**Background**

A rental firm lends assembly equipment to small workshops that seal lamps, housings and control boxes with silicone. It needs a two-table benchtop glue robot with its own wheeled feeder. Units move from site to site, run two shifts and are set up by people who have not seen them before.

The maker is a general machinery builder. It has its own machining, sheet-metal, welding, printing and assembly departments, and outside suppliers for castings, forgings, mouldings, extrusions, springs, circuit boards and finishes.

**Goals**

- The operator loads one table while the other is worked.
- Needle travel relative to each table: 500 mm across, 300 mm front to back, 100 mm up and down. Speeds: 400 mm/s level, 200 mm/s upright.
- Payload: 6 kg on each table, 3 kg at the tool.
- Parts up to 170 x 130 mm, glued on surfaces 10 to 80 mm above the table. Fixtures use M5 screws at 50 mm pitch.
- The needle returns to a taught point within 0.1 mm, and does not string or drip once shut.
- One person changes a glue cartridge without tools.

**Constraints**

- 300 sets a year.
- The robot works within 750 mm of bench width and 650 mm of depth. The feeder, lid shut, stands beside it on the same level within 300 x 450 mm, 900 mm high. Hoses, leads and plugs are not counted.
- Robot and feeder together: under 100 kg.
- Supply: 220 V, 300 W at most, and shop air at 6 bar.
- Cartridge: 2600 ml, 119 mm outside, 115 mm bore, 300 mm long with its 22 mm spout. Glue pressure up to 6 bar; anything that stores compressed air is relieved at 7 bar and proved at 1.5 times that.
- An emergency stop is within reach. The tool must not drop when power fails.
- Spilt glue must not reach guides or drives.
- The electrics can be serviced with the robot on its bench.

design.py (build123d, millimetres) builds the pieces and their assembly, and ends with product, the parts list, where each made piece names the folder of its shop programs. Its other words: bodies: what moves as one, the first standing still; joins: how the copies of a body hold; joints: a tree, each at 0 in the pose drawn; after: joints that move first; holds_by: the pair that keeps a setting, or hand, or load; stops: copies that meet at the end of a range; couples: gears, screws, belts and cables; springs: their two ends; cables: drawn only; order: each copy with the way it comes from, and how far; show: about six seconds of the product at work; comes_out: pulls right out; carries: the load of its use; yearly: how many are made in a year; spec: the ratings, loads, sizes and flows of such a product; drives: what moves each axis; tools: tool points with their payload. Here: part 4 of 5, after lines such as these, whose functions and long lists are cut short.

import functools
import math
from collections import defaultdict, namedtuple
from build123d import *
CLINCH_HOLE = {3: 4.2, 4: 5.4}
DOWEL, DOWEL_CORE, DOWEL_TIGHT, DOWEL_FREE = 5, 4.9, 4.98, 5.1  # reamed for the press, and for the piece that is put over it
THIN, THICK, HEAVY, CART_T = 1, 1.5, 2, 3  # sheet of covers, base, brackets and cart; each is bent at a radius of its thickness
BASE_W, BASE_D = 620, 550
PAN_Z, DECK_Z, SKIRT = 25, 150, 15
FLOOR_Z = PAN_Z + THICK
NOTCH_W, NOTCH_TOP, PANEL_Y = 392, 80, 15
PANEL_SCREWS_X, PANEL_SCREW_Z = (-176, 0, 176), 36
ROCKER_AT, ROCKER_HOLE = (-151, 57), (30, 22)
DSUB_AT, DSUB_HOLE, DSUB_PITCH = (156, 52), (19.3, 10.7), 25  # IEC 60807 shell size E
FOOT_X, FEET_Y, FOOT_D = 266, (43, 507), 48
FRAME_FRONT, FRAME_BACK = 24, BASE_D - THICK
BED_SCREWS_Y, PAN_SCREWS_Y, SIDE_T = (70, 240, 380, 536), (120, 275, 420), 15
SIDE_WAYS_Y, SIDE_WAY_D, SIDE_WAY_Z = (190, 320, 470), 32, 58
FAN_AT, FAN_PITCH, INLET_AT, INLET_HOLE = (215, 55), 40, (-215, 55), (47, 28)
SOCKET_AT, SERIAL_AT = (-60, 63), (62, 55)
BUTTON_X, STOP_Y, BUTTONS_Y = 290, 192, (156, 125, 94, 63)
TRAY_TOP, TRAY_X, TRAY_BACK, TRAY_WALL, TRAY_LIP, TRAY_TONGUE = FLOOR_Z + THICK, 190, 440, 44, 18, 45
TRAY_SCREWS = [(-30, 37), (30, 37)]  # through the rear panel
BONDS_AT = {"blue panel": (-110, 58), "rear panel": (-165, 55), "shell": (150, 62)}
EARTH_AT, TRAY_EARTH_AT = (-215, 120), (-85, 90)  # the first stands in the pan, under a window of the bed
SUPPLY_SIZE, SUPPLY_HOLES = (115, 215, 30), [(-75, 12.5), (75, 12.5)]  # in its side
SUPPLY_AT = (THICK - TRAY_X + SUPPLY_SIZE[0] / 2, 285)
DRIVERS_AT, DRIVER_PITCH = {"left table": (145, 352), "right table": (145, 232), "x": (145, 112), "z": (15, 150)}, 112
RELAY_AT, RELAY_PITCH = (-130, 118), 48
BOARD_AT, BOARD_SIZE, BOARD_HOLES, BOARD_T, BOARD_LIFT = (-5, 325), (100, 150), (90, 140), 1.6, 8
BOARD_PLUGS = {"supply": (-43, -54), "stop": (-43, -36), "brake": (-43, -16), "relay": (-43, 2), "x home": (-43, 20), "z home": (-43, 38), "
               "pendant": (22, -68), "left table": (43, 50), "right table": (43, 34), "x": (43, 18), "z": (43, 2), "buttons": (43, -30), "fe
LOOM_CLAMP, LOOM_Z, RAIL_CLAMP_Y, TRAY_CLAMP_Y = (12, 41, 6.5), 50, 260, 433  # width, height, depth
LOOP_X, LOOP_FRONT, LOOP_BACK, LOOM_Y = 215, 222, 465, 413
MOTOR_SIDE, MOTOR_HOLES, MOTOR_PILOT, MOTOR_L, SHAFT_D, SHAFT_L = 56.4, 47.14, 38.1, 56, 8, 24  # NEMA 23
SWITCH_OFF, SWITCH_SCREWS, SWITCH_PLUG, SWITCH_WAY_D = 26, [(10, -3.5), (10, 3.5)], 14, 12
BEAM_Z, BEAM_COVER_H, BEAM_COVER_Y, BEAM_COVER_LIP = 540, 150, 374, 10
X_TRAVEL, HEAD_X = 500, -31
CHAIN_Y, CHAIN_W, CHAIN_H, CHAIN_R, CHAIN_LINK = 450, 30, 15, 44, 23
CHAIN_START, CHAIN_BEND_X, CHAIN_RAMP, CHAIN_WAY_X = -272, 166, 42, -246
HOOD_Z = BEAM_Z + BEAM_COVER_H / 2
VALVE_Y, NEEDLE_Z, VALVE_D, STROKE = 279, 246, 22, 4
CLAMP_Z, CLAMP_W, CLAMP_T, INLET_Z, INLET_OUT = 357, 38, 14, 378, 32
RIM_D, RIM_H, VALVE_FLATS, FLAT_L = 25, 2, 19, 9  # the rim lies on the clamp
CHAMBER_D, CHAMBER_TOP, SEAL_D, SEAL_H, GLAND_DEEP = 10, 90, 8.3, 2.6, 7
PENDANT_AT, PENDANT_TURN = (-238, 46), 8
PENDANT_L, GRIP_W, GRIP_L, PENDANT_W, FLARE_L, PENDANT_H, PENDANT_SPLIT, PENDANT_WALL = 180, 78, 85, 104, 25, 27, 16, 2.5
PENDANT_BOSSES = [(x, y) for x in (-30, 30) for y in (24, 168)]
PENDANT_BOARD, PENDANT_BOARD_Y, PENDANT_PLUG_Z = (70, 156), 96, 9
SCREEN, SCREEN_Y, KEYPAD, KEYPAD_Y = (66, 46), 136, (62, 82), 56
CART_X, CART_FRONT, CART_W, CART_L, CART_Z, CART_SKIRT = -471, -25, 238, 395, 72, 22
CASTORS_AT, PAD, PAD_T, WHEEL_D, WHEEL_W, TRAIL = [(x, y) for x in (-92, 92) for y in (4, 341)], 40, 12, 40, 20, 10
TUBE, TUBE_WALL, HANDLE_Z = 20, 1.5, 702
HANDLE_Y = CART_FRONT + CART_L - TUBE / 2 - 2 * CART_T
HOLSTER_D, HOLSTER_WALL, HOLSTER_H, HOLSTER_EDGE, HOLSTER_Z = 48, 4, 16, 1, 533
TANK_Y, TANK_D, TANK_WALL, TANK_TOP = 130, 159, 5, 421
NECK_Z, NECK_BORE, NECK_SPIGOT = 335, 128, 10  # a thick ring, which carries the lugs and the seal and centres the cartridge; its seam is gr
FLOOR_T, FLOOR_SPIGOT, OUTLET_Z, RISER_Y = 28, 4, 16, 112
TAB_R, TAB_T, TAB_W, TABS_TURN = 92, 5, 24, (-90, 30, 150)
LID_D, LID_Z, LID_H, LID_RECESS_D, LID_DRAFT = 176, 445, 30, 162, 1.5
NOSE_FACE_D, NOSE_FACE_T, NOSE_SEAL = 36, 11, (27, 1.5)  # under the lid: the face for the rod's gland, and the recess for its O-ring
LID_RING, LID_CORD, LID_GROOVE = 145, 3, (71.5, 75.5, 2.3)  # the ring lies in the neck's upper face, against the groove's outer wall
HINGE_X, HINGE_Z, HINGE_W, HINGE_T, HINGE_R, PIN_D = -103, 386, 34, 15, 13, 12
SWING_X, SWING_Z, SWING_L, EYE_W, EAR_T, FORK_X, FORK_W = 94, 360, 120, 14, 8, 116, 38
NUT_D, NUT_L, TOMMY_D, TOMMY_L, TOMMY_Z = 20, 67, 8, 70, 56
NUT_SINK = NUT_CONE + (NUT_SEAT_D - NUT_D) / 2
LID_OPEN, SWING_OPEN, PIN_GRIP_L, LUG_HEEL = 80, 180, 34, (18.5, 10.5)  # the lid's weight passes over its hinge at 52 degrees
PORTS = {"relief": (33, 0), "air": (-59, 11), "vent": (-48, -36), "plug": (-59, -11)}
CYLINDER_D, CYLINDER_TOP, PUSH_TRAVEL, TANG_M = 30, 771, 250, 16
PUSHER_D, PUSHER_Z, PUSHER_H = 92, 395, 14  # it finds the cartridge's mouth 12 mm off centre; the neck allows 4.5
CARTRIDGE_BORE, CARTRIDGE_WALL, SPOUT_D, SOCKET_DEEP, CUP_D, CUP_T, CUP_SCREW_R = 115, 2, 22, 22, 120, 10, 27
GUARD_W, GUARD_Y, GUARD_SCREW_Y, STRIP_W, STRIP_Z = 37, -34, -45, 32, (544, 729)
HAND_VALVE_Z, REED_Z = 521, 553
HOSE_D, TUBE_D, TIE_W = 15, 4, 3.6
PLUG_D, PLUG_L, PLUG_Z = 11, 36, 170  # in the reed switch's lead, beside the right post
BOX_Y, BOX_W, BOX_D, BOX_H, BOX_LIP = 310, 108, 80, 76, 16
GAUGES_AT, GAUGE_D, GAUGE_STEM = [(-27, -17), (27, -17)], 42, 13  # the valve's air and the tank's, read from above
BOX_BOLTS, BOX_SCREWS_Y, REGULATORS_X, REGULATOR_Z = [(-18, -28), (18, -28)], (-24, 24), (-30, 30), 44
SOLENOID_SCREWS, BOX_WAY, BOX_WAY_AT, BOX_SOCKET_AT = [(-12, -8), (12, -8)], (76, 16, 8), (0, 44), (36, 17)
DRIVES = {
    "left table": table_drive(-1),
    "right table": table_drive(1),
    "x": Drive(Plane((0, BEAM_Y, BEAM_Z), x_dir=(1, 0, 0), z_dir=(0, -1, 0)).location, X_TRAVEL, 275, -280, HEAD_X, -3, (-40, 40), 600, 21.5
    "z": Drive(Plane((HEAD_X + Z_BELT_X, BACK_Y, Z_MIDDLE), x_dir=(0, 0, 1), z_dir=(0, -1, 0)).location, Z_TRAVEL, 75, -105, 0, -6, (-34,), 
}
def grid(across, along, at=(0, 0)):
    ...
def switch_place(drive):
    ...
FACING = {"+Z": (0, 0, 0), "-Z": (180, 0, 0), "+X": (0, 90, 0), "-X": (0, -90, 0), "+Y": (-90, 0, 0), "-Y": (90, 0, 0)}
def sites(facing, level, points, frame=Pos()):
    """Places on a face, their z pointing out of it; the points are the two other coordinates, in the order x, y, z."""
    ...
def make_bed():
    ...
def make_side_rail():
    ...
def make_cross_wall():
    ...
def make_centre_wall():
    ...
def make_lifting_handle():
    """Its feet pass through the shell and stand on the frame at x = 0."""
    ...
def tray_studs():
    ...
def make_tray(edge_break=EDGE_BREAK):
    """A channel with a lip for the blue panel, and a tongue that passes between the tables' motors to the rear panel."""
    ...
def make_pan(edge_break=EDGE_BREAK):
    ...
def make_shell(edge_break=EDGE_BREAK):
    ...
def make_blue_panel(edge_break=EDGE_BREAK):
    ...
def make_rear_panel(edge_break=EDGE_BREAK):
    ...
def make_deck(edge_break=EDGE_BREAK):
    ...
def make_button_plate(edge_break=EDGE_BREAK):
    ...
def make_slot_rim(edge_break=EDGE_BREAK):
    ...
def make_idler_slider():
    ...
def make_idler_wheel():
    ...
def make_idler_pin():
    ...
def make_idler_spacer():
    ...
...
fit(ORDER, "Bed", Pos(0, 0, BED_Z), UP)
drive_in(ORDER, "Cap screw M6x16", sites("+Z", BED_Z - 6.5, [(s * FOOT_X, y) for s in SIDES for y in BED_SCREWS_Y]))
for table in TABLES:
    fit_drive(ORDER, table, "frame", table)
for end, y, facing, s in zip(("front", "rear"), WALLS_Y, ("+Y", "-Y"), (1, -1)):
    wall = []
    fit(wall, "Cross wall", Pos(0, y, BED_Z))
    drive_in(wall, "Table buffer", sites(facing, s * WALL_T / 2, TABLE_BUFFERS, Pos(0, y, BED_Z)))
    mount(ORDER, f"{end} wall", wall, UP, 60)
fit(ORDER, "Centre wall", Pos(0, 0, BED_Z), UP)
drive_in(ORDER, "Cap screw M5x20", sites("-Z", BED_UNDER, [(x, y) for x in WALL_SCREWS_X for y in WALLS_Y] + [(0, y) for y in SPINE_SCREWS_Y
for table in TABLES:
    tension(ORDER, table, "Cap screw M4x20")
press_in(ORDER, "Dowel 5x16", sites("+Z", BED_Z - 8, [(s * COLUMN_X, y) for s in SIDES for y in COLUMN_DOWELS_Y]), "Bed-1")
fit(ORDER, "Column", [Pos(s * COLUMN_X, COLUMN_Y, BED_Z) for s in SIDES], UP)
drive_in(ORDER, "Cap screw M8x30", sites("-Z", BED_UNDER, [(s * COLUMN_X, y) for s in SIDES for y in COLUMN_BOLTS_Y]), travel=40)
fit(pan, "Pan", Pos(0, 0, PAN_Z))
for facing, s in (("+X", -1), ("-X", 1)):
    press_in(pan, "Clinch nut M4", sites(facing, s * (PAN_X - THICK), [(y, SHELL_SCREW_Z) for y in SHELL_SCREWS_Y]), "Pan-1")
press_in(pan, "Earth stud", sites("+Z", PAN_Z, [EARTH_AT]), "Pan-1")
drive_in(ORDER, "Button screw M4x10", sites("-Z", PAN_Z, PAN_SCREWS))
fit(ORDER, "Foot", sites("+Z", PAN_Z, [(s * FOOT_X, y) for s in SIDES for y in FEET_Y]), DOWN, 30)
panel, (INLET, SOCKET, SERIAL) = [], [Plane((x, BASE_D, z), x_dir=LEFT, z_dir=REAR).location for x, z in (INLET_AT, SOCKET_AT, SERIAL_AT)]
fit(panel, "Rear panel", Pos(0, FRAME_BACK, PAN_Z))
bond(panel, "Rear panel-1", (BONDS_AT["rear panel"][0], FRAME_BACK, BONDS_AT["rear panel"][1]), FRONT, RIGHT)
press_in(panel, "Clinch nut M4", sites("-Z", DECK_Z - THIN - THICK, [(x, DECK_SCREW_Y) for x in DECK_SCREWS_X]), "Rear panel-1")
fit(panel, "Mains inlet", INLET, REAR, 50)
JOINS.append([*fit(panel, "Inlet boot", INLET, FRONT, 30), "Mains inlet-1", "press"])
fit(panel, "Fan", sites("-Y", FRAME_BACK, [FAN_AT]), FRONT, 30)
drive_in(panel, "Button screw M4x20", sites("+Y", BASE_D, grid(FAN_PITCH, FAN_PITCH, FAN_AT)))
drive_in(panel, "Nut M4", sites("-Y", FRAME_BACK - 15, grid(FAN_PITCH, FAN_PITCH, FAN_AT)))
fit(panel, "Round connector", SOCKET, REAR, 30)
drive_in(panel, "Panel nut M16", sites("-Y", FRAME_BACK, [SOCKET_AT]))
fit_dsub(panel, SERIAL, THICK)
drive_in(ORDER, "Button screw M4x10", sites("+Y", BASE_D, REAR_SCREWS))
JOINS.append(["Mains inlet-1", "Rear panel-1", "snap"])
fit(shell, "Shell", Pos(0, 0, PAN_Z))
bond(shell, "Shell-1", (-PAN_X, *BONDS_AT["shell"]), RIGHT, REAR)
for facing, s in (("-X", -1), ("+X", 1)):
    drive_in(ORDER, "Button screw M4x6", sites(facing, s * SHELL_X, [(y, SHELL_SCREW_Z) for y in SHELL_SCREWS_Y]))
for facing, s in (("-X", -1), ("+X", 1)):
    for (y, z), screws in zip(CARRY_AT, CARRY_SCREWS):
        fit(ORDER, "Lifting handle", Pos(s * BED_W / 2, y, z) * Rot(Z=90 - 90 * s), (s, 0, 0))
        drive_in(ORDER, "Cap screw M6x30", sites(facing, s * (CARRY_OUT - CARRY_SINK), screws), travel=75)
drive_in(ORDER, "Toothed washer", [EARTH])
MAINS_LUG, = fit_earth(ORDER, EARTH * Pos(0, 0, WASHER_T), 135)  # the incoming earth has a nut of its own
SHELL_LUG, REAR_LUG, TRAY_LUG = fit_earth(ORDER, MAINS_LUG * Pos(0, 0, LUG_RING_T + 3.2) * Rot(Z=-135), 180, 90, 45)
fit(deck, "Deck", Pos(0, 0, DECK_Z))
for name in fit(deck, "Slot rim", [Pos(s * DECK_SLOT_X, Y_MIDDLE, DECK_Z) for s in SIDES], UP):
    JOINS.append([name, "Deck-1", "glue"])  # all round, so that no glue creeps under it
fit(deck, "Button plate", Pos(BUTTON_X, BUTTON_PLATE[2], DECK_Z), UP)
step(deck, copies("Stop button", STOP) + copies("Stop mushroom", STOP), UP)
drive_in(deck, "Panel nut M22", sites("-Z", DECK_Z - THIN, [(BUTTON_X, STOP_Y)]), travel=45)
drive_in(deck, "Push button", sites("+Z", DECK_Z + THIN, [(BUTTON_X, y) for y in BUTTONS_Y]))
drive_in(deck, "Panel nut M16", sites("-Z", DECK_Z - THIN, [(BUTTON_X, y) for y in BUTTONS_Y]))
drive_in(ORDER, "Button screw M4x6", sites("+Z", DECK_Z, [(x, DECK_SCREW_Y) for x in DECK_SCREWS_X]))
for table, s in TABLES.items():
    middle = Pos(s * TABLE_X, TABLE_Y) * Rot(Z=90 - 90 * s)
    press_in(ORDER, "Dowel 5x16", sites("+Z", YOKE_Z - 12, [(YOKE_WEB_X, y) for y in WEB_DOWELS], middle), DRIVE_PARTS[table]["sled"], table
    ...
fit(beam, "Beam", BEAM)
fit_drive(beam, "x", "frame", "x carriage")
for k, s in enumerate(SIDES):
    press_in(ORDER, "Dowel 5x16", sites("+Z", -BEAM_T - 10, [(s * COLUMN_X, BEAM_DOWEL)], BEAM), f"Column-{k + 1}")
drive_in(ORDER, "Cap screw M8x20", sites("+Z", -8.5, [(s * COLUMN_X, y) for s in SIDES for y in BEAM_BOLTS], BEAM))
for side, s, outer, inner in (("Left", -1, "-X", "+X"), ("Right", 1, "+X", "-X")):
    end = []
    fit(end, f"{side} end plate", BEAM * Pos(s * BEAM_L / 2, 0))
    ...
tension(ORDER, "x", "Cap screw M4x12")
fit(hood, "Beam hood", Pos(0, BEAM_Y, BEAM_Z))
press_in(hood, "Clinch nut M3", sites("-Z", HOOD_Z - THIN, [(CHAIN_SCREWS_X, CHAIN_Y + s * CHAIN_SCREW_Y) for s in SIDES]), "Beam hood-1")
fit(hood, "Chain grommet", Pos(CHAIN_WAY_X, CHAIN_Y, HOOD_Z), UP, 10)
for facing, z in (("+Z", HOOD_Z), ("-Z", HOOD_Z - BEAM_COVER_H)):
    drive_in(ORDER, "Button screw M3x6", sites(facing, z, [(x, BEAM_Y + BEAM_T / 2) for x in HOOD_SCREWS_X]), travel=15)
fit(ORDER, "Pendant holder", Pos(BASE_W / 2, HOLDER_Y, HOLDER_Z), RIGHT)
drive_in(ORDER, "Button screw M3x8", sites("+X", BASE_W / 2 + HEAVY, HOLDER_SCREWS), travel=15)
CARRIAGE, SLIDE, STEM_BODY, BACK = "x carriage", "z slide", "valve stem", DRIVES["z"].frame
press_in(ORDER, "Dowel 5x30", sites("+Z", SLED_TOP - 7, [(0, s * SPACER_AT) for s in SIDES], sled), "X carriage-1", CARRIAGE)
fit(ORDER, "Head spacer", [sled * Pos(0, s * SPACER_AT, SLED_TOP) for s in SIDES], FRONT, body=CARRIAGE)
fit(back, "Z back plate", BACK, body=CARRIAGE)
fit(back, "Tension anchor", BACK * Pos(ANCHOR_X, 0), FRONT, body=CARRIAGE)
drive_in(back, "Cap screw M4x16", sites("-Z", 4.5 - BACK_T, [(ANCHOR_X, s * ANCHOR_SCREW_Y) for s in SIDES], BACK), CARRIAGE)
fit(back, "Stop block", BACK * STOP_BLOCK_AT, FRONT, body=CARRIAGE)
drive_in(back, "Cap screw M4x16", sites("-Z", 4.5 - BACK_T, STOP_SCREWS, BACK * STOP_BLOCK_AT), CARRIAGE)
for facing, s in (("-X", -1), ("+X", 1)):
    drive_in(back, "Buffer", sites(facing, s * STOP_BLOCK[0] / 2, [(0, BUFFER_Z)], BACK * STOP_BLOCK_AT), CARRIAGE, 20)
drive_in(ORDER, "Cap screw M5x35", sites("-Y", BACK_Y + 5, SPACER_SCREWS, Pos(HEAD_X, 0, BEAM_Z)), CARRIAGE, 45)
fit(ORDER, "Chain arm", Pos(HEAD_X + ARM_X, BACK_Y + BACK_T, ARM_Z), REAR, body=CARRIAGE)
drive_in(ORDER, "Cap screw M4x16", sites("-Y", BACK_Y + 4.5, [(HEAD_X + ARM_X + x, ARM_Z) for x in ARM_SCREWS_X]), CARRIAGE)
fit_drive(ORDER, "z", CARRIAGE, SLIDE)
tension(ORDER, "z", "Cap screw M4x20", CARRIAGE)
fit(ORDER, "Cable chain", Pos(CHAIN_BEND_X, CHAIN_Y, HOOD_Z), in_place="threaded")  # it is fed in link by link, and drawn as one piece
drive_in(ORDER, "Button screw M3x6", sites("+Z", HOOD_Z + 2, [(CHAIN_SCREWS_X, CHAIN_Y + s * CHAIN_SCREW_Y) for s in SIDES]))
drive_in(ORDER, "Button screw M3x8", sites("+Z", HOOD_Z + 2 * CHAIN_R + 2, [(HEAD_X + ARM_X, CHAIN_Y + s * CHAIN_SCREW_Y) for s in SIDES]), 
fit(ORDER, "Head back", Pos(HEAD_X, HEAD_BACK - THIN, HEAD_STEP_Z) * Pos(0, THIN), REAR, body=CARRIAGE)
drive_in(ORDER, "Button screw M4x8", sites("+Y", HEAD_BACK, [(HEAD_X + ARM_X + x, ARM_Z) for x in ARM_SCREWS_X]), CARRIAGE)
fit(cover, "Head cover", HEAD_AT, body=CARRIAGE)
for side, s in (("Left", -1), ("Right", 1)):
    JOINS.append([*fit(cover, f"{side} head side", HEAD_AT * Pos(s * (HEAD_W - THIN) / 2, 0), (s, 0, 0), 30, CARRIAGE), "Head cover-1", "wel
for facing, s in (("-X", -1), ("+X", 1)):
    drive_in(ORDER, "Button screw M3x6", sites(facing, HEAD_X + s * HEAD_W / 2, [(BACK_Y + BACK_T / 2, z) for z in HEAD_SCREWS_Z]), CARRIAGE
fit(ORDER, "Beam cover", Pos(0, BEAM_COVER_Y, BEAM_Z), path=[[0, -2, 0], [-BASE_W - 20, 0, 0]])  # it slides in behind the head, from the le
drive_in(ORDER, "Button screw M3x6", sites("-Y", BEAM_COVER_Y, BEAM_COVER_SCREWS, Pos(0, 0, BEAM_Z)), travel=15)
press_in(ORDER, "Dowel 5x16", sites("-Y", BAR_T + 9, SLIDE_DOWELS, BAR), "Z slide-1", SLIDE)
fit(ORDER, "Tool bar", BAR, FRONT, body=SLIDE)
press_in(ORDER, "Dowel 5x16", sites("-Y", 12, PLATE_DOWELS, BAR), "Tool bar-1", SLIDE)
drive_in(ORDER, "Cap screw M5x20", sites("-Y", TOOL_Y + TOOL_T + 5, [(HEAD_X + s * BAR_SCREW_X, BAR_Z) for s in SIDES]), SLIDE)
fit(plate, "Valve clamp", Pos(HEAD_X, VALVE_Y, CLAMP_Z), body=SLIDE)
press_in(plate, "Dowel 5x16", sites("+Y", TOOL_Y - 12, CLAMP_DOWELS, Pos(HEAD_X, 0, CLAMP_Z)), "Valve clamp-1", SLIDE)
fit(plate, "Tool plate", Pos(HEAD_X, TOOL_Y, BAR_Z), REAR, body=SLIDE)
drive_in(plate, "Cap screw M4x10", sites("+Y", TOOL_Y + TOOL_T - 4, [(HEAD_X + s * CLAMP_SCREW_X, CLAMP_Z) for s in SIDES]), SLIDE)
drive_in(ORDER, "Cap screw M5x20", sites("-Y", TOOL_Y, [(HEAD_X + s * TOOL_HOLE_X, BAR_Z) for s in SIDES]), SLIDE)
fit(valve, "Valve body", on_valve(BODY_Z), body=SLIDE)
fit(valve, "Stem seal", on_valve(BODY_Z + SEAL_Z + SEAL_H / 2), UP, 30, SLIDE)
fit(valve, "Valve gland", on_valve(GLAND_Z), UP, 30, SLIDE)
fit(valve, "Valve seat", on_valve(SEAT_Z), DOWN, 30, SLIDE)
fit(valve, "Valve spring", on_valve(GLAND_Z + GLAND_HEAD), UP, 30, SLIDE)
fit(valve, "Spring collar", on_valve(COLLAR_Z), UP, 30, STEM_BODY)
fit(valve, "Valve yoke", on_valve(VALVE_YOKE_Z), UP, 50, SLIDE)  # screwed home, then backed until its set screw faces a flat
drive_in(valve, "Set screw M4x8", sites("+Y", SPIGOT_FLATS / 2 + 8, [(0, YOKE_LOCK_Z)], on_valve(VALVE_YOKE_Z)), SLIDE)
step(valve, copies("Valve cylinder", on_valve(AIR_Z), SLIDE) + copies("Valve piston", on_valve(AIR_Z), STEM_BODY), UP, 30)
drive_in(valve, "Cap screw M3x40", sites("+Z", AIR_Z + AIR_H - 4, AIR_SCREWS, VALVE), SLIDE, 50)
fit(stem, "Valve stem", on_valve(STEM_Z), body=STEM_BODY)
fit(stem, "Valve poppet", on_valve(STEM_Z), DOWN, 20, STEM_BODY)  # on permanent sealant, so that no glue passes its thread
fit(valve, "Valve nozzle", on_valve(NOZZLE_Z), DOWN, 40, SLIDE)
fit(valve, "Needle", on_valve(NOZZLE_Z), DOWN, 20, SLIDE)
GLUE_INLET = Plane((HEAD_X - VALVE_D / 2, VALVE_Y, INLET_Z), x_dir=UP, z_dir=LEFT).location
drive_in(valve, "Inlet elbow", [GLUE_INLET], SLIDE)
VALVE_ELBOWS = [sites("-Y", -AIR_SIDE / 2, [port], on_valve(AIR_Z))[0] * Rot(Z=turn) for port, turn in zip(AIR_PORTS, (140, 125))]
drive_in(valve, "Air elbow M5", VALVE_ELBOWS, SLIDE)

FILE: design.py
drive_in(ORDER, "Set screw M5x8", sites("-Y", VALVE_Y - VALVE_FLATS / 2 - 8, [(HEAD_X, CLAMP_Z)]), SLIDE)

# ---------------------------------------------------------------- electrics: the looms are wired to the tray while it stands out, and two screws hold it in
panel, (ROCKER, FRONT_DSUB) = [], sites("-Y", PANEL_Y, [ROCKER_AT, DSUB_AT])
fit(panel, "Blue panel", Pos(0, PANEL_Y, PAN_Z))
bond(panel, "Blue panel-1", (BONDS_AT["blue panel"][0], PANEL_Y + THICK, BONDS_AT["blue panel"][1]), REAR, RIGHT)
step(panel, copies("Power switch", ROCKER) + copies("Power rocker", ROCKER), FRONT, 40)
JOINS += [["Power switch-1", "Blue panel-1", "snap"], [*fit(panel, "Switch boot", ROCKER, REAR, 30), "Power switch-1", "press"]]
FRONT_SOCKET, = fit_dsub(panel, FRONT_DSUB, THICK)

tray, TRAY_EARTH, BOARD_Z, PANEL_SCREWS = [], Pos(*TRAY_EARTH_AT, TRAY_TOP), FLOOR_Z + BOARD_LIFT, [(x, PANEL_SCREW_Z) for x in PANEL_SCREWS_X]
fit(tray, "Tray", Pos(0, 0, FLOOR_Z))
press_in(tray, "Clinch nut M3", sites("+Y", PANEL_Y + 2 * THICK, PANEL_SCREWS), "Tray-1")
press_in(tray, "Clinch nut M4", sites("-Y", FRAME_BACK - THICK, TRAY_SCREWS), "Tray-1")
press_in(tray, "Standoff", sites("+Z", FLOOR_Z, grid(*BOARD_HOLES, BOARD_AT)), "Tray-1")
press_in(tray, "Stud M4x10", sites("+Z", FLOOR_Z, tray_studs()), "Tray-1")
press_in(tray, "Earth stud", sites("+Z", FLOOR_Z, [TRAY_EARTH_AT]), "Tray-1")
drive_in(tray, "Toothed washer", [TRAY_EARTH])
PAN_LUG, SUPPLY_LUG, FRONT_LUG = fit_earth(tray, TRAY_EARTH * Pos(0, 0, WASHER_T), 45, 90, -90)
for s in SIDES:
    fit_loom_clamp(tray, s, TRAY_X - THICK, TRAY_CLAMP_Y, "Tray-1")
step(tray, copies("Power supply", Pos(*SUPPLY_AT, TRAY_TOP)) + copies("Terminal cover", Pos(*SUPPLY_AT, TRAY_TOP)), UP)
drive_in(tray, "Button screw M4x6", sites("-X", -TRAY_X, SUPPLY_HOLES, Pos(0, SUPPLY_AT[1], TRAY_TOP)))
fit(tray, "Stepper driver", [Pos(*at, TRAY_TOP) for at in DRIVERS_AT.values()], UP)
fit(tray, "Stop relay", Pos(*RELAY_AT, TRAY_TOP), UP)
drive_in(tray, "Nut M4", sites("+Z", TRAY_TOP + 3, tray_studs()))
fit(tray, "Motion board", Pos(*BOARD_AT, BOARD_Z), UP)
drive_in(tray, "Button screw M3x6", sites("+Z", BOARD_Z + BOARD_T, grid(*BOARD_HOLES, BOARD_AT)))
mount(tray, "blue panel", panel, FRONT, 50)
drive_in(tray, "Button screw M3x6", sites("-Y", PANEL_Y, PANEL_SCREWS))
mount(ORDER, "tray", tray, FRONT, BASE_D + 20)
drive_in(ORDER, "Button screw M4x6", sites("+Y", BASE_D, TRAY_SCREWS))

# ---------------------------------------------------------------- pendant
pendant, PENDANT = [], Pos(*PENDANT_AT, DECK_Z) * Rot(Z=PENDANT_TURN)
PENDANT_DSUB = sites("-Y", 0, [(0, PENDANT_PLUG_Z)], PENDANT)[0]
fit(pendant, "Pendant base", PENDANT)
PENDANT_SOCKET, = fit_dsub(pendant, PENDANT_DSUB, PENDANT_WALL)
fit(pendant, "Pendant board", PENDANT * Pos(0, PENDANT_BOARD_Y, PENDANT_BOARD_Z), UP)
fit(pendant, "Display", PENDANT * Pos(0, SCREEN_Y), UP)
fit(pendant, "Pendant top", PENDANT, UP)
fit(pendant, "Keypad", PENDANT * Pos(0, KEYPAD_Y, PENDANT_H - 1), UP)
drive_in(pendant, "Tapping screw", sites("-Z", 9, PENDANT_BOSSES, PENDANT))
mount(ORDER, "pendant", pendant, path=[[-20, 0, 0], [0, 0, 80]])
for place, socket in ((FRONT_DSUB, FRONT_SOCKET), (PENDANT_DSUB, PENDANT_SOCKET)):
    JOINS.append([*drive_in(ORDER, "D-sub plug", [place]), socket, "press"])  # pushed on, and held by two thumb screws that are drawn as part of it
JOINS += [["Pendant base-1", "Deck-1", "rests"], ["Display-1", "Pendant board-1", "solder"], ["Keypad-1", "Pendant top-1", "glue"]]

# ---------------------------------------------------------------- cart
cart, CART, TANK = [], Pos(CART_X, 0, CART_Z), Pos(CART_X, TANK_Y)
fit(cart, "Cart deck", CART)
pads = fit(cart, "Castor pad", sites("+Z", -CART_T, CASTORS_AT, CART), DOWN)
posts = fit(cart, "Handle post", [CART * Pos(s * (CART_W - TUBE) / 2, HANDLE_Y) * Rot(Z=90 + 90 * s) for s in SIDES], UP)

fit(cart, "Handle bar", Plane((CART_X - CART_W / 2, HANDLE_Y, HANDLE_Z - TUBE / 2), x_dir=DOWN, z_dir=RIGHT).location, UP)
fit(cart, "Holster", Pos(CART_X - (CART_W - TUBE) / 2, HANDLE_Y - (TUBE + HOLSTER_D) / 2, HOLSTER_Z), FRONT)
JOINS += [[name, "Cart deck-1", "weld"] for name in pads + posts]  # MAG fillets
JOINS += [["Handle bar-1", "Handle post-1", "weld"], ["Handle bar-1", "Handle post-2", "weld"], ["Holster-1", "Handle post-1", "weld"]]
WHEELS = {}
for k, at in enumerate(CASTORS_AT):
    top = Pos(CART_X + at[0], at[1], CASTOR_H)
    WHEELS[f"castor {k + 1}"] = top * Location((0, -TRAIL, WHEEL_D / 2 - CASTOR_H), FACING["+X"])
    step(cart, copies("Castor fork", top) + copies("Castor wheel", WHEELS[f"castor {k + 1}"], f"castor {k + 1}"), DOWN)

BOX = Pos(CART_X, BOX_Y, CART_Z)
chassis = []
fit(chassis, "Box chassis", BOX)
for facing, s in (("+X", -1), ("-X", 1)):
    press_in(chassis, "Clinch nut M3", sites(facing, s * (BOX_W / 2 - 2 * THIN), [(y, BOX_LIP - 6) for y in BOX_SCREWS_Y], BOX), "Box chassis-1")
fit(chassis, "Regulator", sites("+Y", BOX_D / 2 - THIN, [(x, REGULATOR_Z) for x in REGULATORS_X], BOX), FRONT, 30)
fit(chassis, "Air inlet", sites("+Y", BOX_D / 2 - THIN, [(0, REGULATOR_Z)], BOX), FRONT, 30)
drive_in(chassis, "Panel nut M16", sites("+Y", BOX_D / 2, [(x, REGULATOR_Z) for x in (*REGULATORS_X, 0)], BOX))
BOX_SOCKET = sites("-Y", -BOX_D / 2, [BOX_SOCKET_AT], BOX)[0]
fit(chassis, "Round connector", BOX_SOCKET, FRONT, 30)
drive_in(chassis, "Panel nut M16", sites("+Y", THIN - BOX_D / 2, [BOX_SOCKET_AT], BOX), travel=20)
fit(chassis, "Box grommet", sites("-Y", -BOX_D / 2, [BOX_WAY_AT], BOX), FRONT, 10)
mount(cart, "box", chassis, UP, 80)
drive_in(cart, "Button screw M4x8", sites("+Z", THIN, BOX_BOLTS, BOX))
drive_in(cart, "Nut M4", sites("-Z", -CART_T, BOX_BOLTS, BOX))
fit(cart, "Solenoid valve", BOX * Pos(0, SOLENOID_SCREWS[0][1], THIN), UP, 80)
drive_in(cart, "Button screw M4x10", sites("-Z", -CART_T, SOLENOID_SCREWS, BOX))
top = []
fit(top, "Box cover", BOX)
drive_in(top, "Gauge", sites("+Z", BOX_H, GAUGES_AT, BOX))
drive_in(top, "Panel nut M16", sites("-Z", BOX_H - THIN, GAUGES_AT, BOX))
mount(cart, "box cover", top, UP, 100)
for facing, s in (("-X", -1), ("+X", 1)):
    drive_in(cart, "Button screw M3x6", sites(facing, s * BOX_W / 2, [(y, BOX_LIP - 6) for y in BOX_SCREWS_Y], BOX), travel=15)

# ---------------------------------------------------------------- tank and lid
tank, FLOOR, LID = [], TANK * Pos(0, 0, CART_Z), TANK * Pos(0, 0, LID_Z)
HINGE, SWING = TANK * Pos(HINGE_X, 0, HINGE_Z), TANK * Pos(SWING_X, 0, SWING_Z)
fit(tank, "Tank floor", FLOOR)
JOINS.append([*fit(tank, "Tank tube", FLOOR * Pos(0, 0, FLOOR_T), UP), "Tank floor-1", "weld"])  # a girth seam; each tank is to be proved with water at 10.5 bar
JOINS.append([*fit(tank, "Tank neck", TANK * Pos(0, 0, NECK_Z), UP), "Tank tube-1", "weld"])
for turn in TABS_TURN:
    JOINS.append([*fit(tank, "Tank tab", FLOOR * Rot(Z=turn), way(Rot(Z=turn), RIGHT)), "Tank floor-1", "weld"])
for name in fit(tank, "Hinge lug", HINGE * Rot(Z=180), LEFT) + fit(tank, "Bolt ear", [SWING * Pos(0, s * EAR_Y) for s in SIDES], RIGHT):
    JOINS.append([name, "Tank neck-1", "weld"])
fit(tank, "Spout seal", FLOOR * Pos(0, 0, FLOOR_TOP - SPOUT_SEAL_H + 1.5), UP, 340)
fit(tank, "Cartridge seat", FLOOR * Pos(0, 0, FLOOR_TOP), UP, 340)
drive_in(tank, "Cap screw M5x12", sites("+Z", FLOOR_TOP + CUP_T - 5, CUP_SCREWS, FLOOR), travel=340)
GLUE_OUTLET = Plane((CART_X, TANK_Y + TANK_R, CART_Z + OUTLET_Z), x_dir=UP, z_dir=REAR).location
drive_in(tank, "Outlet pipe", [GLUE_OUTLET])
mount(cart, "tank", tank, UP, 100)
drive_in(cart, "Bolt M8x16", sites("+Z", TAB_T, TABS_AT, FLOOR))
drive_in(cart, "Nut M8", sites("-Z", -CART_T, TABS_AT, FLOOR))
pack = []
fit(pack, "Cartridge lifter", TANK * Pos(0, 0, CARTRIDGE_Z))
step(pack, copies("Cartridge", TANK * Pos(0, 0, CARTRIDGE_Z)) + copies("Follower", TANK * Pos(0, 0, PUSHER_Z), "follower"), path=[[0, 0, 25], [-130, 0, 0]])
mount(cart, "cartridge", pack, UP, 340)
JOINS += [["Cartridge lifter-1", "Cartridge seat-1", "rests"], ["Cartridge-1", "Cartridge seat-1", "rests"]]
fit(cart, "Lid seal", TANK * Pos(0, 0, TANK_TOP - LID_GROOVE[2] / 2), UP, 30)

lid = []
fit(lid, "Lid", LID, body="lid")
step(lid, copies("Feeder cylinder", LID, "lid") + copies("Feeder rod", LID, "pusher"), UP, 70)
fit(lid, "Nose seal", LID * Pos(0, 0, NOSE_SEAL[1] / 2 - NOSE_FACE_T), DOWN, 80, "lid")
fit(lid, "Rod seal", LID * Pos(0, 0, -NOSE_FACE_T - NOSE_ROOM - SEAL_H / 2), DOWN, 80, "lid")  # over a sleeve on the rod's thread
fit(lid, "Rod gland", LID * Pos(0, 0, -NOSE_FACE_T), DOWN, 80, "lid")
fit(lid, "Thin nut M10", TANK * Pos(0, 0, PUSHER_Z + PUSHER_H), DOWN, 80, "pusher")
fit(lid, "Pusher", TANK * Pos(0, 0, PUSHER_Z), DOWN, 80, "pusher")
for piece, z in (("Hand valve", HAND_VALVE_Z), ("Reed switch", REED_Z)):
    JOINS.append([*fit(lid, piece, TANK * Pos(0, 0, z), UP, 300, "lid"), "Feeder cylinder-1", "clamp"])
CYLINDER_ELBOWS = [Plane(spot(sites(facing, CYLINDER_D / 2, [(0, z)], LID)[0]), x_dir=points, z_dir=out).location
                   for (facing, z), points, out in zip(CYLINDER_PORTS, (RIGHT, DOWN), (REAR, RIGHT))]
for place in CYLINDER_ELBOWS:
    drive_in(lid, "Air elbow G1/8", [place], "lid")
fit(lid, "Guard", LID, UP, 60, "lid")
drive_in(lid, "Button screw M5x10", sites("+Z", HEAVY, [(0, GUARD_SCREW_Y)], LID), "lid")
drive_in(lid, "Thin nut M16", [TANK * Pos(0, 0, CYLINDER_TOP + HEAVY)], "lid")
JOINS.append([*fit(lid, "Green strip", sites("-Y", GUARD_Y, [(0, sum(STRIP_Z) / 2)], TANK), FRONT, 20, "lid"), "Guard-1", "glue"])
for piece, port in (("Relief valve", "relief"), ("Tank inlet", "air"), ("Vent valve", "vent"), ("Port plug", "plug")):
    drive_in(lid, piece, sites("+Z", 0, [PORTS[port]], LID), "lid")
mount(cart, "lid", lid, UP, 100)
fit(cart, "Eye bolt", SWING, RIGHT, 60, "swing bolt")
for pivot in (HINGE, SWING):
    head = sites("+Y", -PIN_GRIP_L / 2, [(0, 0)], pivot)[0]
    fit(cart, "Clevis pin", head, FRONT, 50)
    fit(cart, "E-clip", head * Pos(0, 0, PIN_GRIP_L + 0.025) * Rot(Z=90), UP, 25)
nut = []
fit(nut, "Clamp nut", TANK * Pos(SWING_X, 0, LID_Z - NUT_SINK), body="clamp nut")
JOINS.append([*fit(nut, "Tommy bar", sites("-Y", TOMMY_L / 2, [(SWING_X, LID_Z - NUT_SINK + TOMMY_Z)], TANK), FRONT, 70, "clamp nut"), "Clamp nut-1", "press"])
mount(cart, "clamp nut", nut, UP, 60)
mount(ORDER, "cart", cart, LEFT, 200)
LEAD_PLUG = Pos(CART_X + CART_W / 2 - TUBE - PLUG_D / 2 - 1, HANDLE_Y - 4, PLUG_Z)
fit(ORDER, "Lead plug", LEAD_PLUG, UP, 40)


# ================================================================ cables, hoses and air lines
def held(points):
    """Pairs each point with the last body named before it."""
    body, pairs = "frame", []
    for p in points:
        if isinstance(p, str):
            body = p
        else:
            pairs.append((body, Vector(*p[:3]), p[3:]))
    return pairs


def cable(d, finish, through):
    return {"d": d, "finish": finish, "through": [[body, [round(v, 2) for v in at], [round(v, 3) for v in heading.normalized()]] for body, at, heading in through]}


def laid(d, finish, *points):
    """Straight runs, with bends of over three diameters; a fourth number is a bend's own radius."""
    pairs = held(points)
    runs = [b[1] - a[1] for a, b in zip(pairs, pairs[1:])]
    through = [(*pairs[0][:2], runs[0])]
    for k, ((body, at, radius), before, after) in enumerate(zip(pairs[1:], runs, runs[1:])):
        lead = (radius[0] if radius else 3.2 * d) * math.tan(math.radians(before.get_angle(after)) / 2)
        lead = min(max(lead, 1), before.length * (0.49 if k else 0.95), after.length * (0.49 if k + 2 < len(runs) else 0.95))
        through += [(body, at - before.normalized() * lead, before), (body, at + after.normalized() * lead, after)]
    return cable(d, finish, through + [(*pairs[-1][:2], runs[-1])])


def headings(pairs, start, end):
    runs = [(b[1] - a[1]).normalized() for a, b in zip(pairs, pairs[1:])]
    return [Vector(*start), *((a + b).normalized() for a, b in zip(runs, runs[1:])), Vector(*end)]


def hung(d, finish, start, end, *points):
    """A free curve through the points, which sets out and arrives along the two directions."""
    pairs = held(points)
    return cable(d, finish, [(body, at, heading) for (body, at, _), heading in zip(pairs, headings(pairs, start, end))])


def from_board(plug, level):
    x, y = BOARD_AT[0] + BOARD_PLUGS[plug][0], BOARD_AT[1] + BOARD_PLUGS[plug][1]
    return (x, y, BOARD_Z + BOARD_T + 7), (x, y, level)


def to_driver(name, pin, lead):
    x, y = DRIVERS_AT[name][0] - 46, DRIVERS_AT[name][1] + {"signal": -34, "supply": 10, "motor": 34}[pin]
    return (x - lead, y, TRAY_TOP + 19), (x, y, TRAY_TOP + 19)


def to_motor(name, lead=30):
    return [spot(DRIVE_PARTS[name]["face"], (0, -MOTOR_SIDE / 2 - 6 - out, 6 - MOTOR_L)) for out in (lead, 0)]


def to_home(name, lead=11):
    place = DRIVES[name].frame * switch_place(DRIVES[name])
    return [spot(place, (0, 0, -SWITCH_PLUG - out)) for out in (lead, 0)]


def loom(side, z):
    """From the tray's rear edge through its clamp, round the loop, and back through the clamp on the side rail."""
    wall, rail = TRAY_X - THICK - LOOM_CLAMP[2] / 2, FOOT_X - SIDE_T / 2 - LOOM_CLAMP[2] / 2
    return [(side * x, y, z) for x, y in ((wall, LOOM_Y), (wall, LOOP_BACK), (LOOP_X, LOOP_BACK), (LOOP_X, LOOP_FRONT), (rail, LOOP_FRONT), (rail, RAIL_CLAMP_Y + 25))]


def from_board_by_loom(plug, side, z):
    top, above = from_board(plug, z)
    return top, above, (top[0], LOOM_Y, z), *loom(side, z)


def in_lane(side, *points):
    """Along the side rail; the points are y and z."""
    return [(loom(side, 0)[-1][0], y, z) for y, z in points]


def at_supply(pin, lead, z=0):
    x, y = SUPPLY_AT[0] + 18 * ("L", "N", "earth", "0 V", "24 V").index(pin) - 36, SUPPLY_AT[1] - 104
    return (x, y, TRAY_TOP + 14 + z), (x, y - lead, TRAY_TOP + 14 + z)


def at_relay(x, side, lead):
    return [(RELAY_AT[0] + x, RELAY_AT[1] + side * (22 + out), TRAY_TOP + 18) for out in (0, lead)]


def up_column(side, y, z):
    """Out through the side rail, up inside the column's cover and in through its notch."""
    return (side * DUCT_X, y, z), (side * DUCT_X, y, BEAM_Z)


def through_chain(off):
    y, low, high, far = CHAIN_Y + off, HOOD_Z + CHAIN_H / 2, HOOD_Z + CHAIN_H / 2 + 2 * CHAIN_R, CHAIN_BEND_X + CHAIN_R - 1
    return (CHAIN_WAY_X - 3, y, BEAM_Z), (CHAIN_WAY_X - 3, y, low), (far, y, low, CHAIN_R - 1), CARRIAGE, (far, y, high, CHAIN_R - 1), (CHAIN_END - 12, y, high)


def from_lug(place, lead=16):
    return [spot(place * Pos(LUG_END), (out, 0, 0)) for out in (0, lead)]


def in_box(*points):
    return [spot(BOX, p) for p in points]


DUCT_X = 301
BLACK, GREY, BROWN, BLUE, GREEN, RED, ORANGE = "black rubber", "grey plastic", "brown plastic", "blue plastic", "#9ab81c plastic", "red plastic", "#e0601c plastic"
HOSE = [spot(GLUE_OUTLET, (50, 0, RISER_Y - TANK_R)), (CART_X, TANK_Y + RISER_Y, 200), (CART_X, TANK_Y + RISER_Y, 350), (-519, 235, 449), (-581, 215, 476), (-638, 190, 458),
        (-693, 160, 411), (-717, 130, 361), (-727, 90, 274), (-706, 65, 235), (-669, 45, 225), (-580, 20, 265), (-482, 15, 354),
        (-374, 30, 465), SLIDE, (-264, 72, 535), (-152, 185, 533), (-95, 252, 487), (HEAD_X - 33.5, VALVE_Y, 427), spot(GLUE_INLET, (24, 0, INLET_OUT - VALVE_D / 2))]
HOSE_FRAMES = [(body, Plane(at, x_dir=heading.cross(Vector(REAR)), z_dir=heading).location) for (body, at, _), heading in zip(held(HOSE), headings(held(HOSE), UP, DOWN))]
HOSE_TIES = (2, 5, 7, 8, 10, 11, 12, 13, 14, 15)  # the points of the hose that have a tie
for k in HOSE_TIES:
    fit(ORDER, "Cable tie", HOSE_FRAMES[k][1], body=HOSE_FRAMES[k][0], in_place="tied")


def glue_hose():
    """It runs straight through each tie."""
    stations = [(body, frame * Pos(0, 0, z)) for k, (body, frame) in enumerate(HOSE_FRAMES) for z in ((-TIE_W / 2, TIE_W / 2) if k in HOSE_TIES else (0,))]
    return cable(HOSE_D, "#30343e rubber", [(body, place.position, Plane(place).z_dir) for body, place in stations])


def valve_air_line(s, elbow):
    """From the solenoid valve, tied along the hose, to one side of the valve's piston."""
    along = [p for body, frame in HOSE_FRAMES[1:16] for p in (body, spot(frame, (HOSE_D / 2 + TUBE_D / 2 - 0.1, s * TUBE_D / 2, 0)))]
    return hung(TUBE_D, BLACK, UP, way(elbow, LEFT), *in_box((14 * s, -8, 30), (14 * s, -22, 44), (14 * s, -45, 46)), *along, spot(elbow, (52, 0, 14)), spot(elbow, (16.5, 0, 12)))


CABLES = [
    # mains, single cores of 0.75 mm2, sleeved in the loom
    laid(2.4, BROWN, (-157, 40, 62), (-157, 62, 62), (-64, 62, 62), (-64, 120, 35.5), (-64, LOOM_Y, 35.5), *loom(-1, 35.5), *in_lane(-1, (476, 35.5)), (-227, 484, 55), (-227, 507, 55)),
    laid(2.4, BLUE, (-145, 40, 62), (-145, 57, 62), (-60, 57, 62), (-60, 120, 38.5), (-60, LOOM_Y, 38.5), *loom(-1, 38.5), *in_lane(-1, (468, 38.5)), (-203, 482, 55), (-203, 507, 55)),
    laid(2.4, BROWN, (-157, 40, 52), (-157, 60, 52), (-178, 85, 42), (-178, 140, 42), *at_supply("L", 20)[::-1]),
    laid(2.4, BLUE, (-145, 40, 52), (-145, 62, 52), (-170, 88, 42), (-170, 138, 42), *at_supply("N", 20)[::-1]),
    laid(2.4, GREEN, *from_lug(MAINS_LUG), (-244, 180, 28), (-244, 440, 28), (-244, 475, 28), (-215, 488, 55), (-215, 507, 55)),
    laid(2.4, GREEN, *from_lug(SHELL_LUG), (-245, 190, SIDE_WAY_Z), (-282, 190, SIDE_WAY_Z), *from_lug(BOND_LUGS["Shell-1"], 26)[::-1]),
    laid(2.4, GREEN, *from_lug(REAR_LUG), (-238, 185, 28), (-238, 465, 28), (-180, 500, 28), (-140, 528, 30), *from_lug(BOND_LUGS["Rear panel-1"], 14)[::-1]),
    laid(2.4, GREEN, *from_lug(PAN_LUG, 10), (-68, 130, 32.5), (-68, LOOM_Y, 32.5), *loom(-1, 32.5), *in_lane(-1, (310, 32.5)), (-228, 310, 32.5), (-228, 250, 28), (-200, 190, 30), *from_lug(TRAY_LUG, 10)[::-1]),
    laid(2.4, GREEN, *from_lug(SUPPLY_LUG, 12), (-95, 150, 35), *at_supply("earth", 24)[::-1]),
    laid(2.4, GREEN, *from_lug(FRONT_LUG, 14), (-76, 40, 56), *from_lug(BOND_LUGS["Blue panel-1"])[::-1]),
    # 24 V
    laid(2.8, RED, *at_supply("24 V", 19, -2), *at_relay(10, 1, 12)[::-1]),
    laid(2.8, BLACK, *at_supply("0 V", 16, -2), *at_relay(2, 1, 12)[::-1]),
    laid(2, RED, *at_supply("24 V", 17, 3), (-96, 164, 62), *from_board("supply", 62)[::-1]),
    laid(2, BLACK, *at_supply("0 V", 20, 3), (-114, 161, 65), *from_board("supply", 65)[::-1]),
    laid(3, GREY, *from_board("relay", 53), (-68, 315, 53), (-68, 290, 68), (-140, 160, 68), *at_relay(-10, 1, 20)[::-1]),
    *(laid(4, GREY, *at_relay(x, -1, RELAY_AT[1] - 22 - y), (lane, y, z), *points, *to_driver(name, "supply", DRIVERS_AT[name][0] - 46 - lane))
      for name, x, y, z, lane, points in (("z", 12, 80, 46, -48, []), ("x", 4, 75, 46, 84, []), ("right table", -4, 70, 40, 62, [(62, 200, 40)]), ("left table", -12, 65, 35, 57, [(57, 320, 35)]))),
    laid(4, RED, *from_board("stop", 62.5), (25, BOARD_AT[1] + BOARD_PLUGS["stop"][1], 62.5), (25, LOOM_Y, 62.5), *loom(1, 62.5), *in_lane(1, (350, 62.5)), (222, 350, 66), (222, 350, 102),
         (BUTTON_X, 300, 102), (BUTTON_X, STOP_Y, 100), (BUTTON_X, STOP_Y, 113)),
    # step and direction
    *(laid(3, GREY, *from_board(name, 53), (lane, BOARD_AT[1] + BOARD_PLUGS[name][1], 53), *to_driver(name, "signal", 99 - lane)) for name, lane in (("left table", 84), ("right table", 78), ("x", 72))),
    laid(3, GREY, *from_board("z", 53), (58, 327, 53), (58, 228, 53), (-52, 228, 55), *to_driver("z", "signal", 21)),
    # motors and brake
    laid(4, BLACK, *to_driver("left table", "motor", 30)[::-1], (69, LOOM_Y, 42.5), *loom(-1, 42.5), *in_lane(-1, (492, 42.5)), (-175, 492, 41), (-160, 528, 41), *to_motor("left table", 21)),
    laid(4, BLACK, *to_driver("right table", "motor", 18)[::-1], (81, 300, 36), (81, LOOM_Y, 36), *loom(1, 36), *in_lane(1, (492, 36)), (175, 492, 41), (160, 528, 41), *to_motor("right table", 21)),
    laid(4, BLACK, *to_driver("x", "motor", 24)[::-1], (75, 185, 32), (75, 380, 32), (75, LOOM_Y, 41), *loom(1, 41), *in_lane(1, (420, 41), (476, SIDE_WAY_Z)), (DUCT_X, 476, SIDE_WAY_Z), (DUCT_X, 486, BEAM_Z),
         (265, 486, BEAM_Z), (240, 506, BEAM_Z), (208, 506, BEAM_Z), *to_motor("x")),
    laid(4, BLACK, *to_driver("z", "motor", 32)[::-1], (-63, LOOM_Y, 47), *loom(-1, 47), *in_lane(-1, (400, 47), (467, 51)), *up_column(-1, 467, 51), *through_chain(0),
         (CHAIN_END - 12, CHAIN_Y, 648), (HEAD_X + 43, 436, 648), *to_motor("z")),
    laid(3, GREY, *from_board_by_loom("brake", -1, 59.6), *in_lane(-1, (473, 59.6)), *up_column(-1, 473, 59.6), *through_chain(6), (CHAIN_END - 12, CHAIN_Y + 6, 655), (HEAD_X + 38, 452, 655),
         *(spot(DRIVE_PARTS["z"]["face"], (0, -29 - out, -MOTOR_L - 20)) for out in (30, 0))),
    # home switches
    *(laid(3, GREY, *from_board_by_loom(f"{side} home", s, 67), *in_lane(s, (385, 67)), (s * 200, 385, 82), (s * 110, 190, 82), *to_home(f"{side} table")) for side, s in (("left", -1), ("right", 1))),
    laid(3, GREY, *from_board_by_loom("x home", -1, 56.3), *in_lane(-1, (479, 56.3)), *up_column(-1, 479, 56.3), (-255, 479, BEAM_Z), *to_home("x", 47)),
    laid(3, GREY, *from_board_by_loom("z home", -1, 53), *in_lane(-1, (461, 54)), *up_column(-1, 461, 54), *through_chain(-6), (CHAIN_END - 12, CHAIN_Y - 6, 640), (HEAD_X + 39, 410, 640), *to_home("z", 22)),
    # buttons, fan and ports
    *(laid(2.4, GREY, (BUTTON_X, y, 125), (BUTTON_X, y, 106), (268, y + 20, 102), (268, 200, 102)) for y in BUTTONS_Y),
    laid(4, GREY, *from_board_by_loom("buttons", 1, 58), *in_lane(1, (320, 58)), (226, 320, 62), (226, 320, 102), (268, 270, 102), (268, 200, 102)),
    laid(2.4, BLACK, *from_board_by_loom("fan", 1, 51), *in_lane(1, (400, 51), (450, 66), (505, 66)), (FAN_AT[0] + 24, 515, 62), (FAN_AT[0] + 24, FRAME_BACK - 15, 62)),
    laid(3, GREY, *from_board_by_loom("serial", 1, 54.2), *in_lane(1, (400, 54.2), (445, 70), (514, 70)), (SERIAL_AT[0], 514, SERIAL_AT[1]), spot(SERIAL, (0, 0, -THICK - 8))),
    laid(4, GREY, *from_board("feeder", 63.3), (-60, LOOM_Y, 63.3), *loom(-1, 63.3), *in_lane(-1, (492, 63.3)), (-180, 492, 63.3), (-155, 516, 63.3), (SOCKET_AT[0], 516, SOCKET_AT[1]), spot(SOCKET, (0, 0, -13))),
    laid(4, GREY, *from_board("pendant", 66), (60, 225, 66), (60, 42, 66), (DSUB_AT[0], 42, DSUB_AT[1]), spot(FRONT_DSUB, (0, 0, -THICK - 8))),
    # pendant
    hung(5, ORANGE, way(PENDANT_DSUB), REAR, spot(PENDANT_DSUB, (0, 0, 38)), (-222, -16, 150), (-196, -35, 125), (-156, -50, 89), (-106, -50, 57), (-44, -35, 34), (3, 37, 3), (20, 80, 2.5),
         (-50, 60, 2.5), (-27, -70, 2.5), (37, -124, 2.5), (108, -105, 6), (147, -58, 38), spot(FRONT_DSUB, (0, 0, 38))),
    *(laid(1.2, colour, *(spot(PENDANT, (x, *p)) for p in ((PENDANT_WALL + 8, PENDANT_PLUG_Z), (20, 5), (32, 5), (32, PENDANT_BOARD_Z))))
      for x, colour in zip((-3.75, -1.25, 1.25, 3.75), (RED, BLACK, BLUE, GREY))),
    laid(0.3, GREY, *(spot(PENDANT, (0, KEYPAD_Y + KEYPAD[1] / 2 - 6, z)) for z in (PENDANT_H - 1, PENDANT_BOARD_Z + BOARD_T + 6))),
    # robot to cart, and on the cart
    hung(4, BLACK, REAR, REAR, spot(SOCKET, (0, 0, 32)), (-75, 620, 35), (-160, 630, 2), (-300, 560, 2), (-325, 400, 2), (-316, 250, 6), (-319, 195, 43), (-352, 205, 76), (-396, 216, 92), (-424, 220, 91),
         spot(BOX_SOCKET, (0, 0, 32))),
    laid(2.4, BLACK, *in_box((BOX_SOCKET_AT[0], -27, 17), (BOX_SOCKET_AT[0], -21, 30), (20, -25, 34), (-40, -27, 36), (-40, -19, 20))),
    hung(2.4, BLACK, REAR, UP, *in_box((BOX_SOCKET_AT[0], -27, 17), (44, -16, 30), (30, -40, 44)), (-420, 255, 116), (-386, 256, 132), (-392, 300, 158), *(spot(LEAD_PLUG, (0, 0, z)) for z in (-12, 0))),
    hung(2.4, BLACK, UP, FRONT, *(spot(LEAD_PLUG, (0, 0, PLUG_L + z)) for z in (0, 12)), (-402, 335, 268),
         (-445, 315, 245), (-490, 298, 255), (-515, 275, 390), (-538, 245, 485),  # a slack loop behind the tank lets the lid open fully
         "lid", (-525, 175, 540), spot(TANK, (-CYLINDER_D / 2 - 14, 8, REED_Z))),
    # air, 4 mm tube
    *(hung(TUBE_D, BLACK, FRONT, REAR, *in_box((5 * s, 11, REGULATOR_Z + 5), (20 * s, -8, REGULATOR_Z + 10), (REGULATORS_X[1] * s - 6, 6, REGULATOR_Z - 6))) for s in SIDES),
    hung(TUBE_D, BLACK, FRONT, DOWN, *in_box((REGULATORS_X[0] + 6, 6, REGULATOR_Z + 6), (-14, -10, 56), (0, -8, 30))),
    *(laid(TUBE_D, BLACK, *in_box((x - 6, 6, REGULATOR_Z + 6), (*at, REGULATOR_Z + 6), (*at, BOX_H - GAUGE_STEM))) for x, at in zip(REGULATORS_X, GAUGES_AT)),
    *(valve_air_line(s, elbow) for s, elbow in zip(SIDES, VALVE_ELBOWS)),
    hung(TUBE_D, BLACK, FRONT, FRONT, *in_box((REGULATORS_X[1] + 6, 6, REGULATOR_Z + 6), (24, -42, 46)), (-450, 250, 180), (-455, 255, 380), (-490, 255, 490), "lid", (-496, 225, 521),
         spot(TANK, (-25, 50, HAND_VALVE_Z))),
    hung(TUBE_D, "clear", UP, DOWN, "lid", spot(TANK, (-53, 28, HAND_VALVE_Z + 13)), (-545, 165, 546), (-585, 178, 530), (-600, 175, 490), (-580, 150, 500), (-550, 142, 518), spot(LID, (*PORTS["air"], 48))),
    hung(TUBE_D, "clear", RIGHT, LEFT, "lid", spot(TANK, (30, 28, HAND_VALVE_Z - 4)), (-428, 160, 490), spot(CYLINDER_ELBOWS[0], (16.5, 0, 12))),
    hung(TUBE_D, "clear", RIGHT, UP, "lid", spot(TANK, (30, 28, HAND_VALVE_Z + 4)), (-436, 156, 560), (-448, 140, 650), spot(CYLINDER_ELBOWS[1], (16.5, 0, 12))),
    # glue
    glue_hose(),
]

def placed(piece, shape):
    return [place * shape for place in AT[piece]]


if __name__ == "__main__":
    assembly = Compound(children=[
        *placed("Bed", make_bed()),  # Bed
        *placed("Side rail", make_side_rail()),  # Side rail
        *placed("Cross wall", make_cross_wall()),  # Cross wall
        *placed("Centre wall", make_centre_wall()),  # Centre wall
        *placed("Lifting handle", make_lifting_handle()),  # Lifting handle
        *placed("Pan", make_pan()),  # Pan
        *placed("Tray", make_tray()),  # Tray
        *placed("Shell", make_shell()),  # Shell
        *placed("Blue panel", make_blue_panel()),  # Blue panel
        *placed("Rear panel", make_rear_panel()),  # Rear panel
        *placed("Deck", make_deck()),  # Deck
        *placed("Button plate", make_button_plate()),  # Button plate
        *placed("Slot rim", make_slot_rim()),  # Slot rim
        *placed("Idler slider", make_idler_slider()),  # Idler slider
        *placed("Idler wheel", make_idler_wheel()),  # Idler wheel
        *placed("Idler pin", make_idler_pin()),  # Idler pin
        *placed("Idler spacer", make_idler_spacer()),  # Idler spacer
        *placed("Belt anvil", make_belt_anvil()),  # Belt anvil
        *placed("Belt jaw", make_belt_jaw()),  # Belt jaw
        *placed("Home flag", make_home_flag()),  # Home flag
        *placed("Saddle", make_saddle()),  # Saddle
        *placed("Table yoke", make_table_yoke()),  # Table yoke
        *placed("Table", make_table()),  # Table
        *placed("Cover post", make_cover_post()),  # Cover post
        *placed("Table cover", make_table_cover()),  # Table cover
        *placed("Column", make_column()),  # Column
        *placed("Left column cover", make_left_column_cover()),  # Left column cover
        *placed("Right column cover", make_right_column_cover()),  # Right column cover
        *placed("Beam", make_beam()),  # Beam
        *placed("Left end plate", make_left_end_plate()),  # Left end plate
        *placed("Right end plate", make_right_end_plate()),  # Right end plate
        *placed("Beam cover", make_beam_cover()),  # Beam cover
        *placed("Beam hood", make_beam_hood()),  # Beam hood
        *placed("Pendant holder", make_pendant_holder()),  # Pendant holder
        *placed("X carriage", make_x_carriage()),  # X carriage
        *placed("Head spacer", make_head_spacer()),  # Head spacer
        *placed("Z back plate", make_z_back_plate()),  # Z back plate
        *placed("Tension anchor", make_tension_anchor()),  # Tension anchor
        *placed("Stop block", make_stop_block()),  # Stop block
        *placed("Z slide", make_z_slide()),  # Z slide
        *placed("Chain arm", make_chain_arm()),  # Chain arm
        *placed("Head cover", make_head_cover()),  # Head cover
        *placed("Left head side", make_left_head_side()),  # Left head side
        *placed("Right head side", make_right_head_side()),  # Right head side
        *placed("Head back", make_head_back()),  # Head back
        *placed("Tool bar", make_tool_bar()),  # Tool bar
        *placed("Tool plate", make_tool_plate()),  # Tool plate
        *placed("Valve clamp", make_valve_clamp()),  # Valve clamp
        *placed("Valve body", make_valve_body()),  # Valve body
        *placed("Valve gland", make_valve_gland()),  # Valve gland
        *placed("Valve stem", make_valve_stem()),  # Valve stem
        *placed("Valve poppet", make_valve_poppet()),  # Valve poppet
        *placed("Valve seat", make_valve_seat()),  # Valve seat
        *placed("Valve nozzle", make_valve_nozzle()),  # Valve nozzle
        *placed("Spring collar", make_spring_collar()),  # Spring collar
        *placed("Valve spring", make_valve_spring()),  # Valve spring
        *placed("Valve yoke", make_valve_yoke()),  # Valve yoke
        *placed("Pendant base", make_pendant_base()),  # Pendant base
        *placed("Pendant top", make_pendant_top()),  # Pendant top
        *placed("Pendant board", make_pendant_board()),  # Pendant board
        *placed("Motion board", make_motion_board()),  # Motion board
        *placed("Cart deck", make_cart_deck()),  # Cart deck
        *placed("Castor pad", make_castor_pad()),  # Castor pad
        *placed("Handle post", make_handle_post()),  # Handle post
        *placed("Handle bar", make_handle_bar()),  # Handle bar
        *placed("Holster", make_holster()),  # Holster
        *placed("Box chassis", make_box_chassis()),  # Box chassis
        *placed("Box cover", make_box_cover()),  # Box cover
        *placed("Tank tube", make_tank_tube()),  # Tank tube
        *placed("Tank neck", make_tank_neck()),  # Tank neck
        *placed("Tank floor", make_tank_floor()),  # Tank floor
        *placed("Cartridge seat", make_cartridge_seat()),  # Cartridge seat
        *placed("Cartridge lifter", make_cartridge_lifter()),  # Cartridge lifter
        *placed("Tank tab", make_tank_tab()),  # Tank tab
        *placed("Hinge lug", make_hinge_lug()),  # Hinge lug
        *placed("Bolt ear", make_bolt_ear()),  # Bolt ear
        *placed("Lid", make_lid()),  # Lid
        *placed("Rod gland", make_rod_gland()),  # Rod gland
        *placed("Clevis pin", make_clevis_pin()),  # Clevis pin
        *placed("Clamp nut", make_clamp_nut()),  # Clamp nut
        *placed("Pusher", make_pusher()),  # Pusher
        *placed("Guard", make_guard()),  # Guard
        *placed("Green strip", make_green_strip()),  # Green strip
        *placed("Cap screw M3x12", make_cap_screw(3, 12)),  # Cap screw M3x12
        *placed("Cap screw M3x16", make_cap_screw(3, 16)),  # Cap screw M3x16
        *placed("Cap screw M3x40", make_cap_screw(3, 40)),  # Cap screw M3x40
        *placed("Cap screw M4x10", make_cap_screw(4, 10)),  # Cap screw M4x10
        *placed("Cap screw M4x12", make_cap_screw(4, 12)),  # Cap screw M4x12
        *placed("Cap screw M4x16", make_cap_screw(4, 16)),  # Cap screw M4x16
        *placed("Cap screw M4x20", make_cap_screw(4, 20)),  # Cap screw M4x20
        *placed("Cap screw M4x25", make_cap_screw(4, 25)),  # Cap screw M4x25
        *placed("Cap screw M5x12", make_cap_screw(5, 12)),  # Cap screw M5x12
        *placed("Cap screw M5x20", make_cap_screw(5, 20)),  # Cap screw M5x20
        *placed("Cap screw M5x35", make_cap_screw(5, 35)),  # Cap screw M5x35
        *placed("Cap screw M6x16", make_cap_screw(6, 16)),  # Cap screw M6x16
        *placed("Cap screw M6x30", make_cap_screw(6, 30)),  # Cap screw M6x30
        *placed("Cap screw M8x20", make_cap_screw(8, 20)),  # Cap screw M8x20
        *placed("Cap screw M8x30", make_cap_screw(8, 30)),  # Cap screw M8x30
        *placed("Button screw M3x6", make_button_screw(3, 6)),  # Button screw M3x6
        *placed("Button screw M3x8", make_button_screw(3, 8)),  # Button screw M3x8
        *placed("Button screw M4x6", make_button_screw(4, 6)),  # Button screw M4x6
        *placed("Button screw M4x8", make_button_screw(4, 8)),  # Button screw M4x8
        *placed("Button screw M4x10", make_button_screw(4, 10)),  # Button screw M4x10
        *placed("Button screw M4x20", make_button_screw(4, 20)),  # Button screw M4x20
        *placed("Button screw M5x10", make_button_screw(5, 10)),  # Button screw M5x10
        *placed("Set screw M4x5", make_set_screw(4, 5)),  # Set screw M4x5
        *placed("Set screw M4x8", make_set_screw(4, 8)),  # Set screw M4x8
        *placed("Set screw M5x8", make_set_screw(5, 8)),  # Set screw M5x8
        *placed("Tapping screw", make_tapping_screw()),  # Tapping screw
        *placed("Bolt M8x16", make_hexagon_bolt()),  # Bolt M8x16
        *placed("Nut M4", make_nut(4, 7, 3.2)),  # Nut M4
        *placed("Nut M8", make_nut(8, 13, 6.8)),  # Nut M8
        *placed("Thin nut M10", make_nut(10, 16, 5)),  # Thin nut M10
        *placed("Thin nut M16", make_nut(16, 24, 8)),  # Thin nut M16
        *placed("Panel nut M16", make_nut(16, 19, 3)),  # Panel nut M16
        *placed("Panel nut M22", make_nut(22, 26, 5)),  # Panel nut M22
        *placed("Dowel 5x16", make_dowel(DOWEL, 16)),  # Dowel 5x16
        *placed("Dowel 5x30", make_dowel(DOWEL, 30)),  # Dowel 5x30
        *placed("Tommy bar", make_dowel(TOMMY_D, TOMMY_L)),  # Tommy bar
        *placed("Clinch nut M3", make_clinch_nut(3)),  # Clinch nut M3
        *placed("Clinch nut M4", make_clinch_nut(4)),  # Clinch nut M4
        *placed("Standoff", make_ring(3, CLINCH_HOLE[3], BOARD_LIFT)),  # Standoff
        *placed("E-clip", make_e_clip()),  # E-clip
        *placed("Earth stud", make_stud(15)),  # Earth stud
        *placed("Stud M4x10", make_stud(10)),  # Stud M4x10
        *placed("Weld stud", make_stud(10)),  # Weld stud
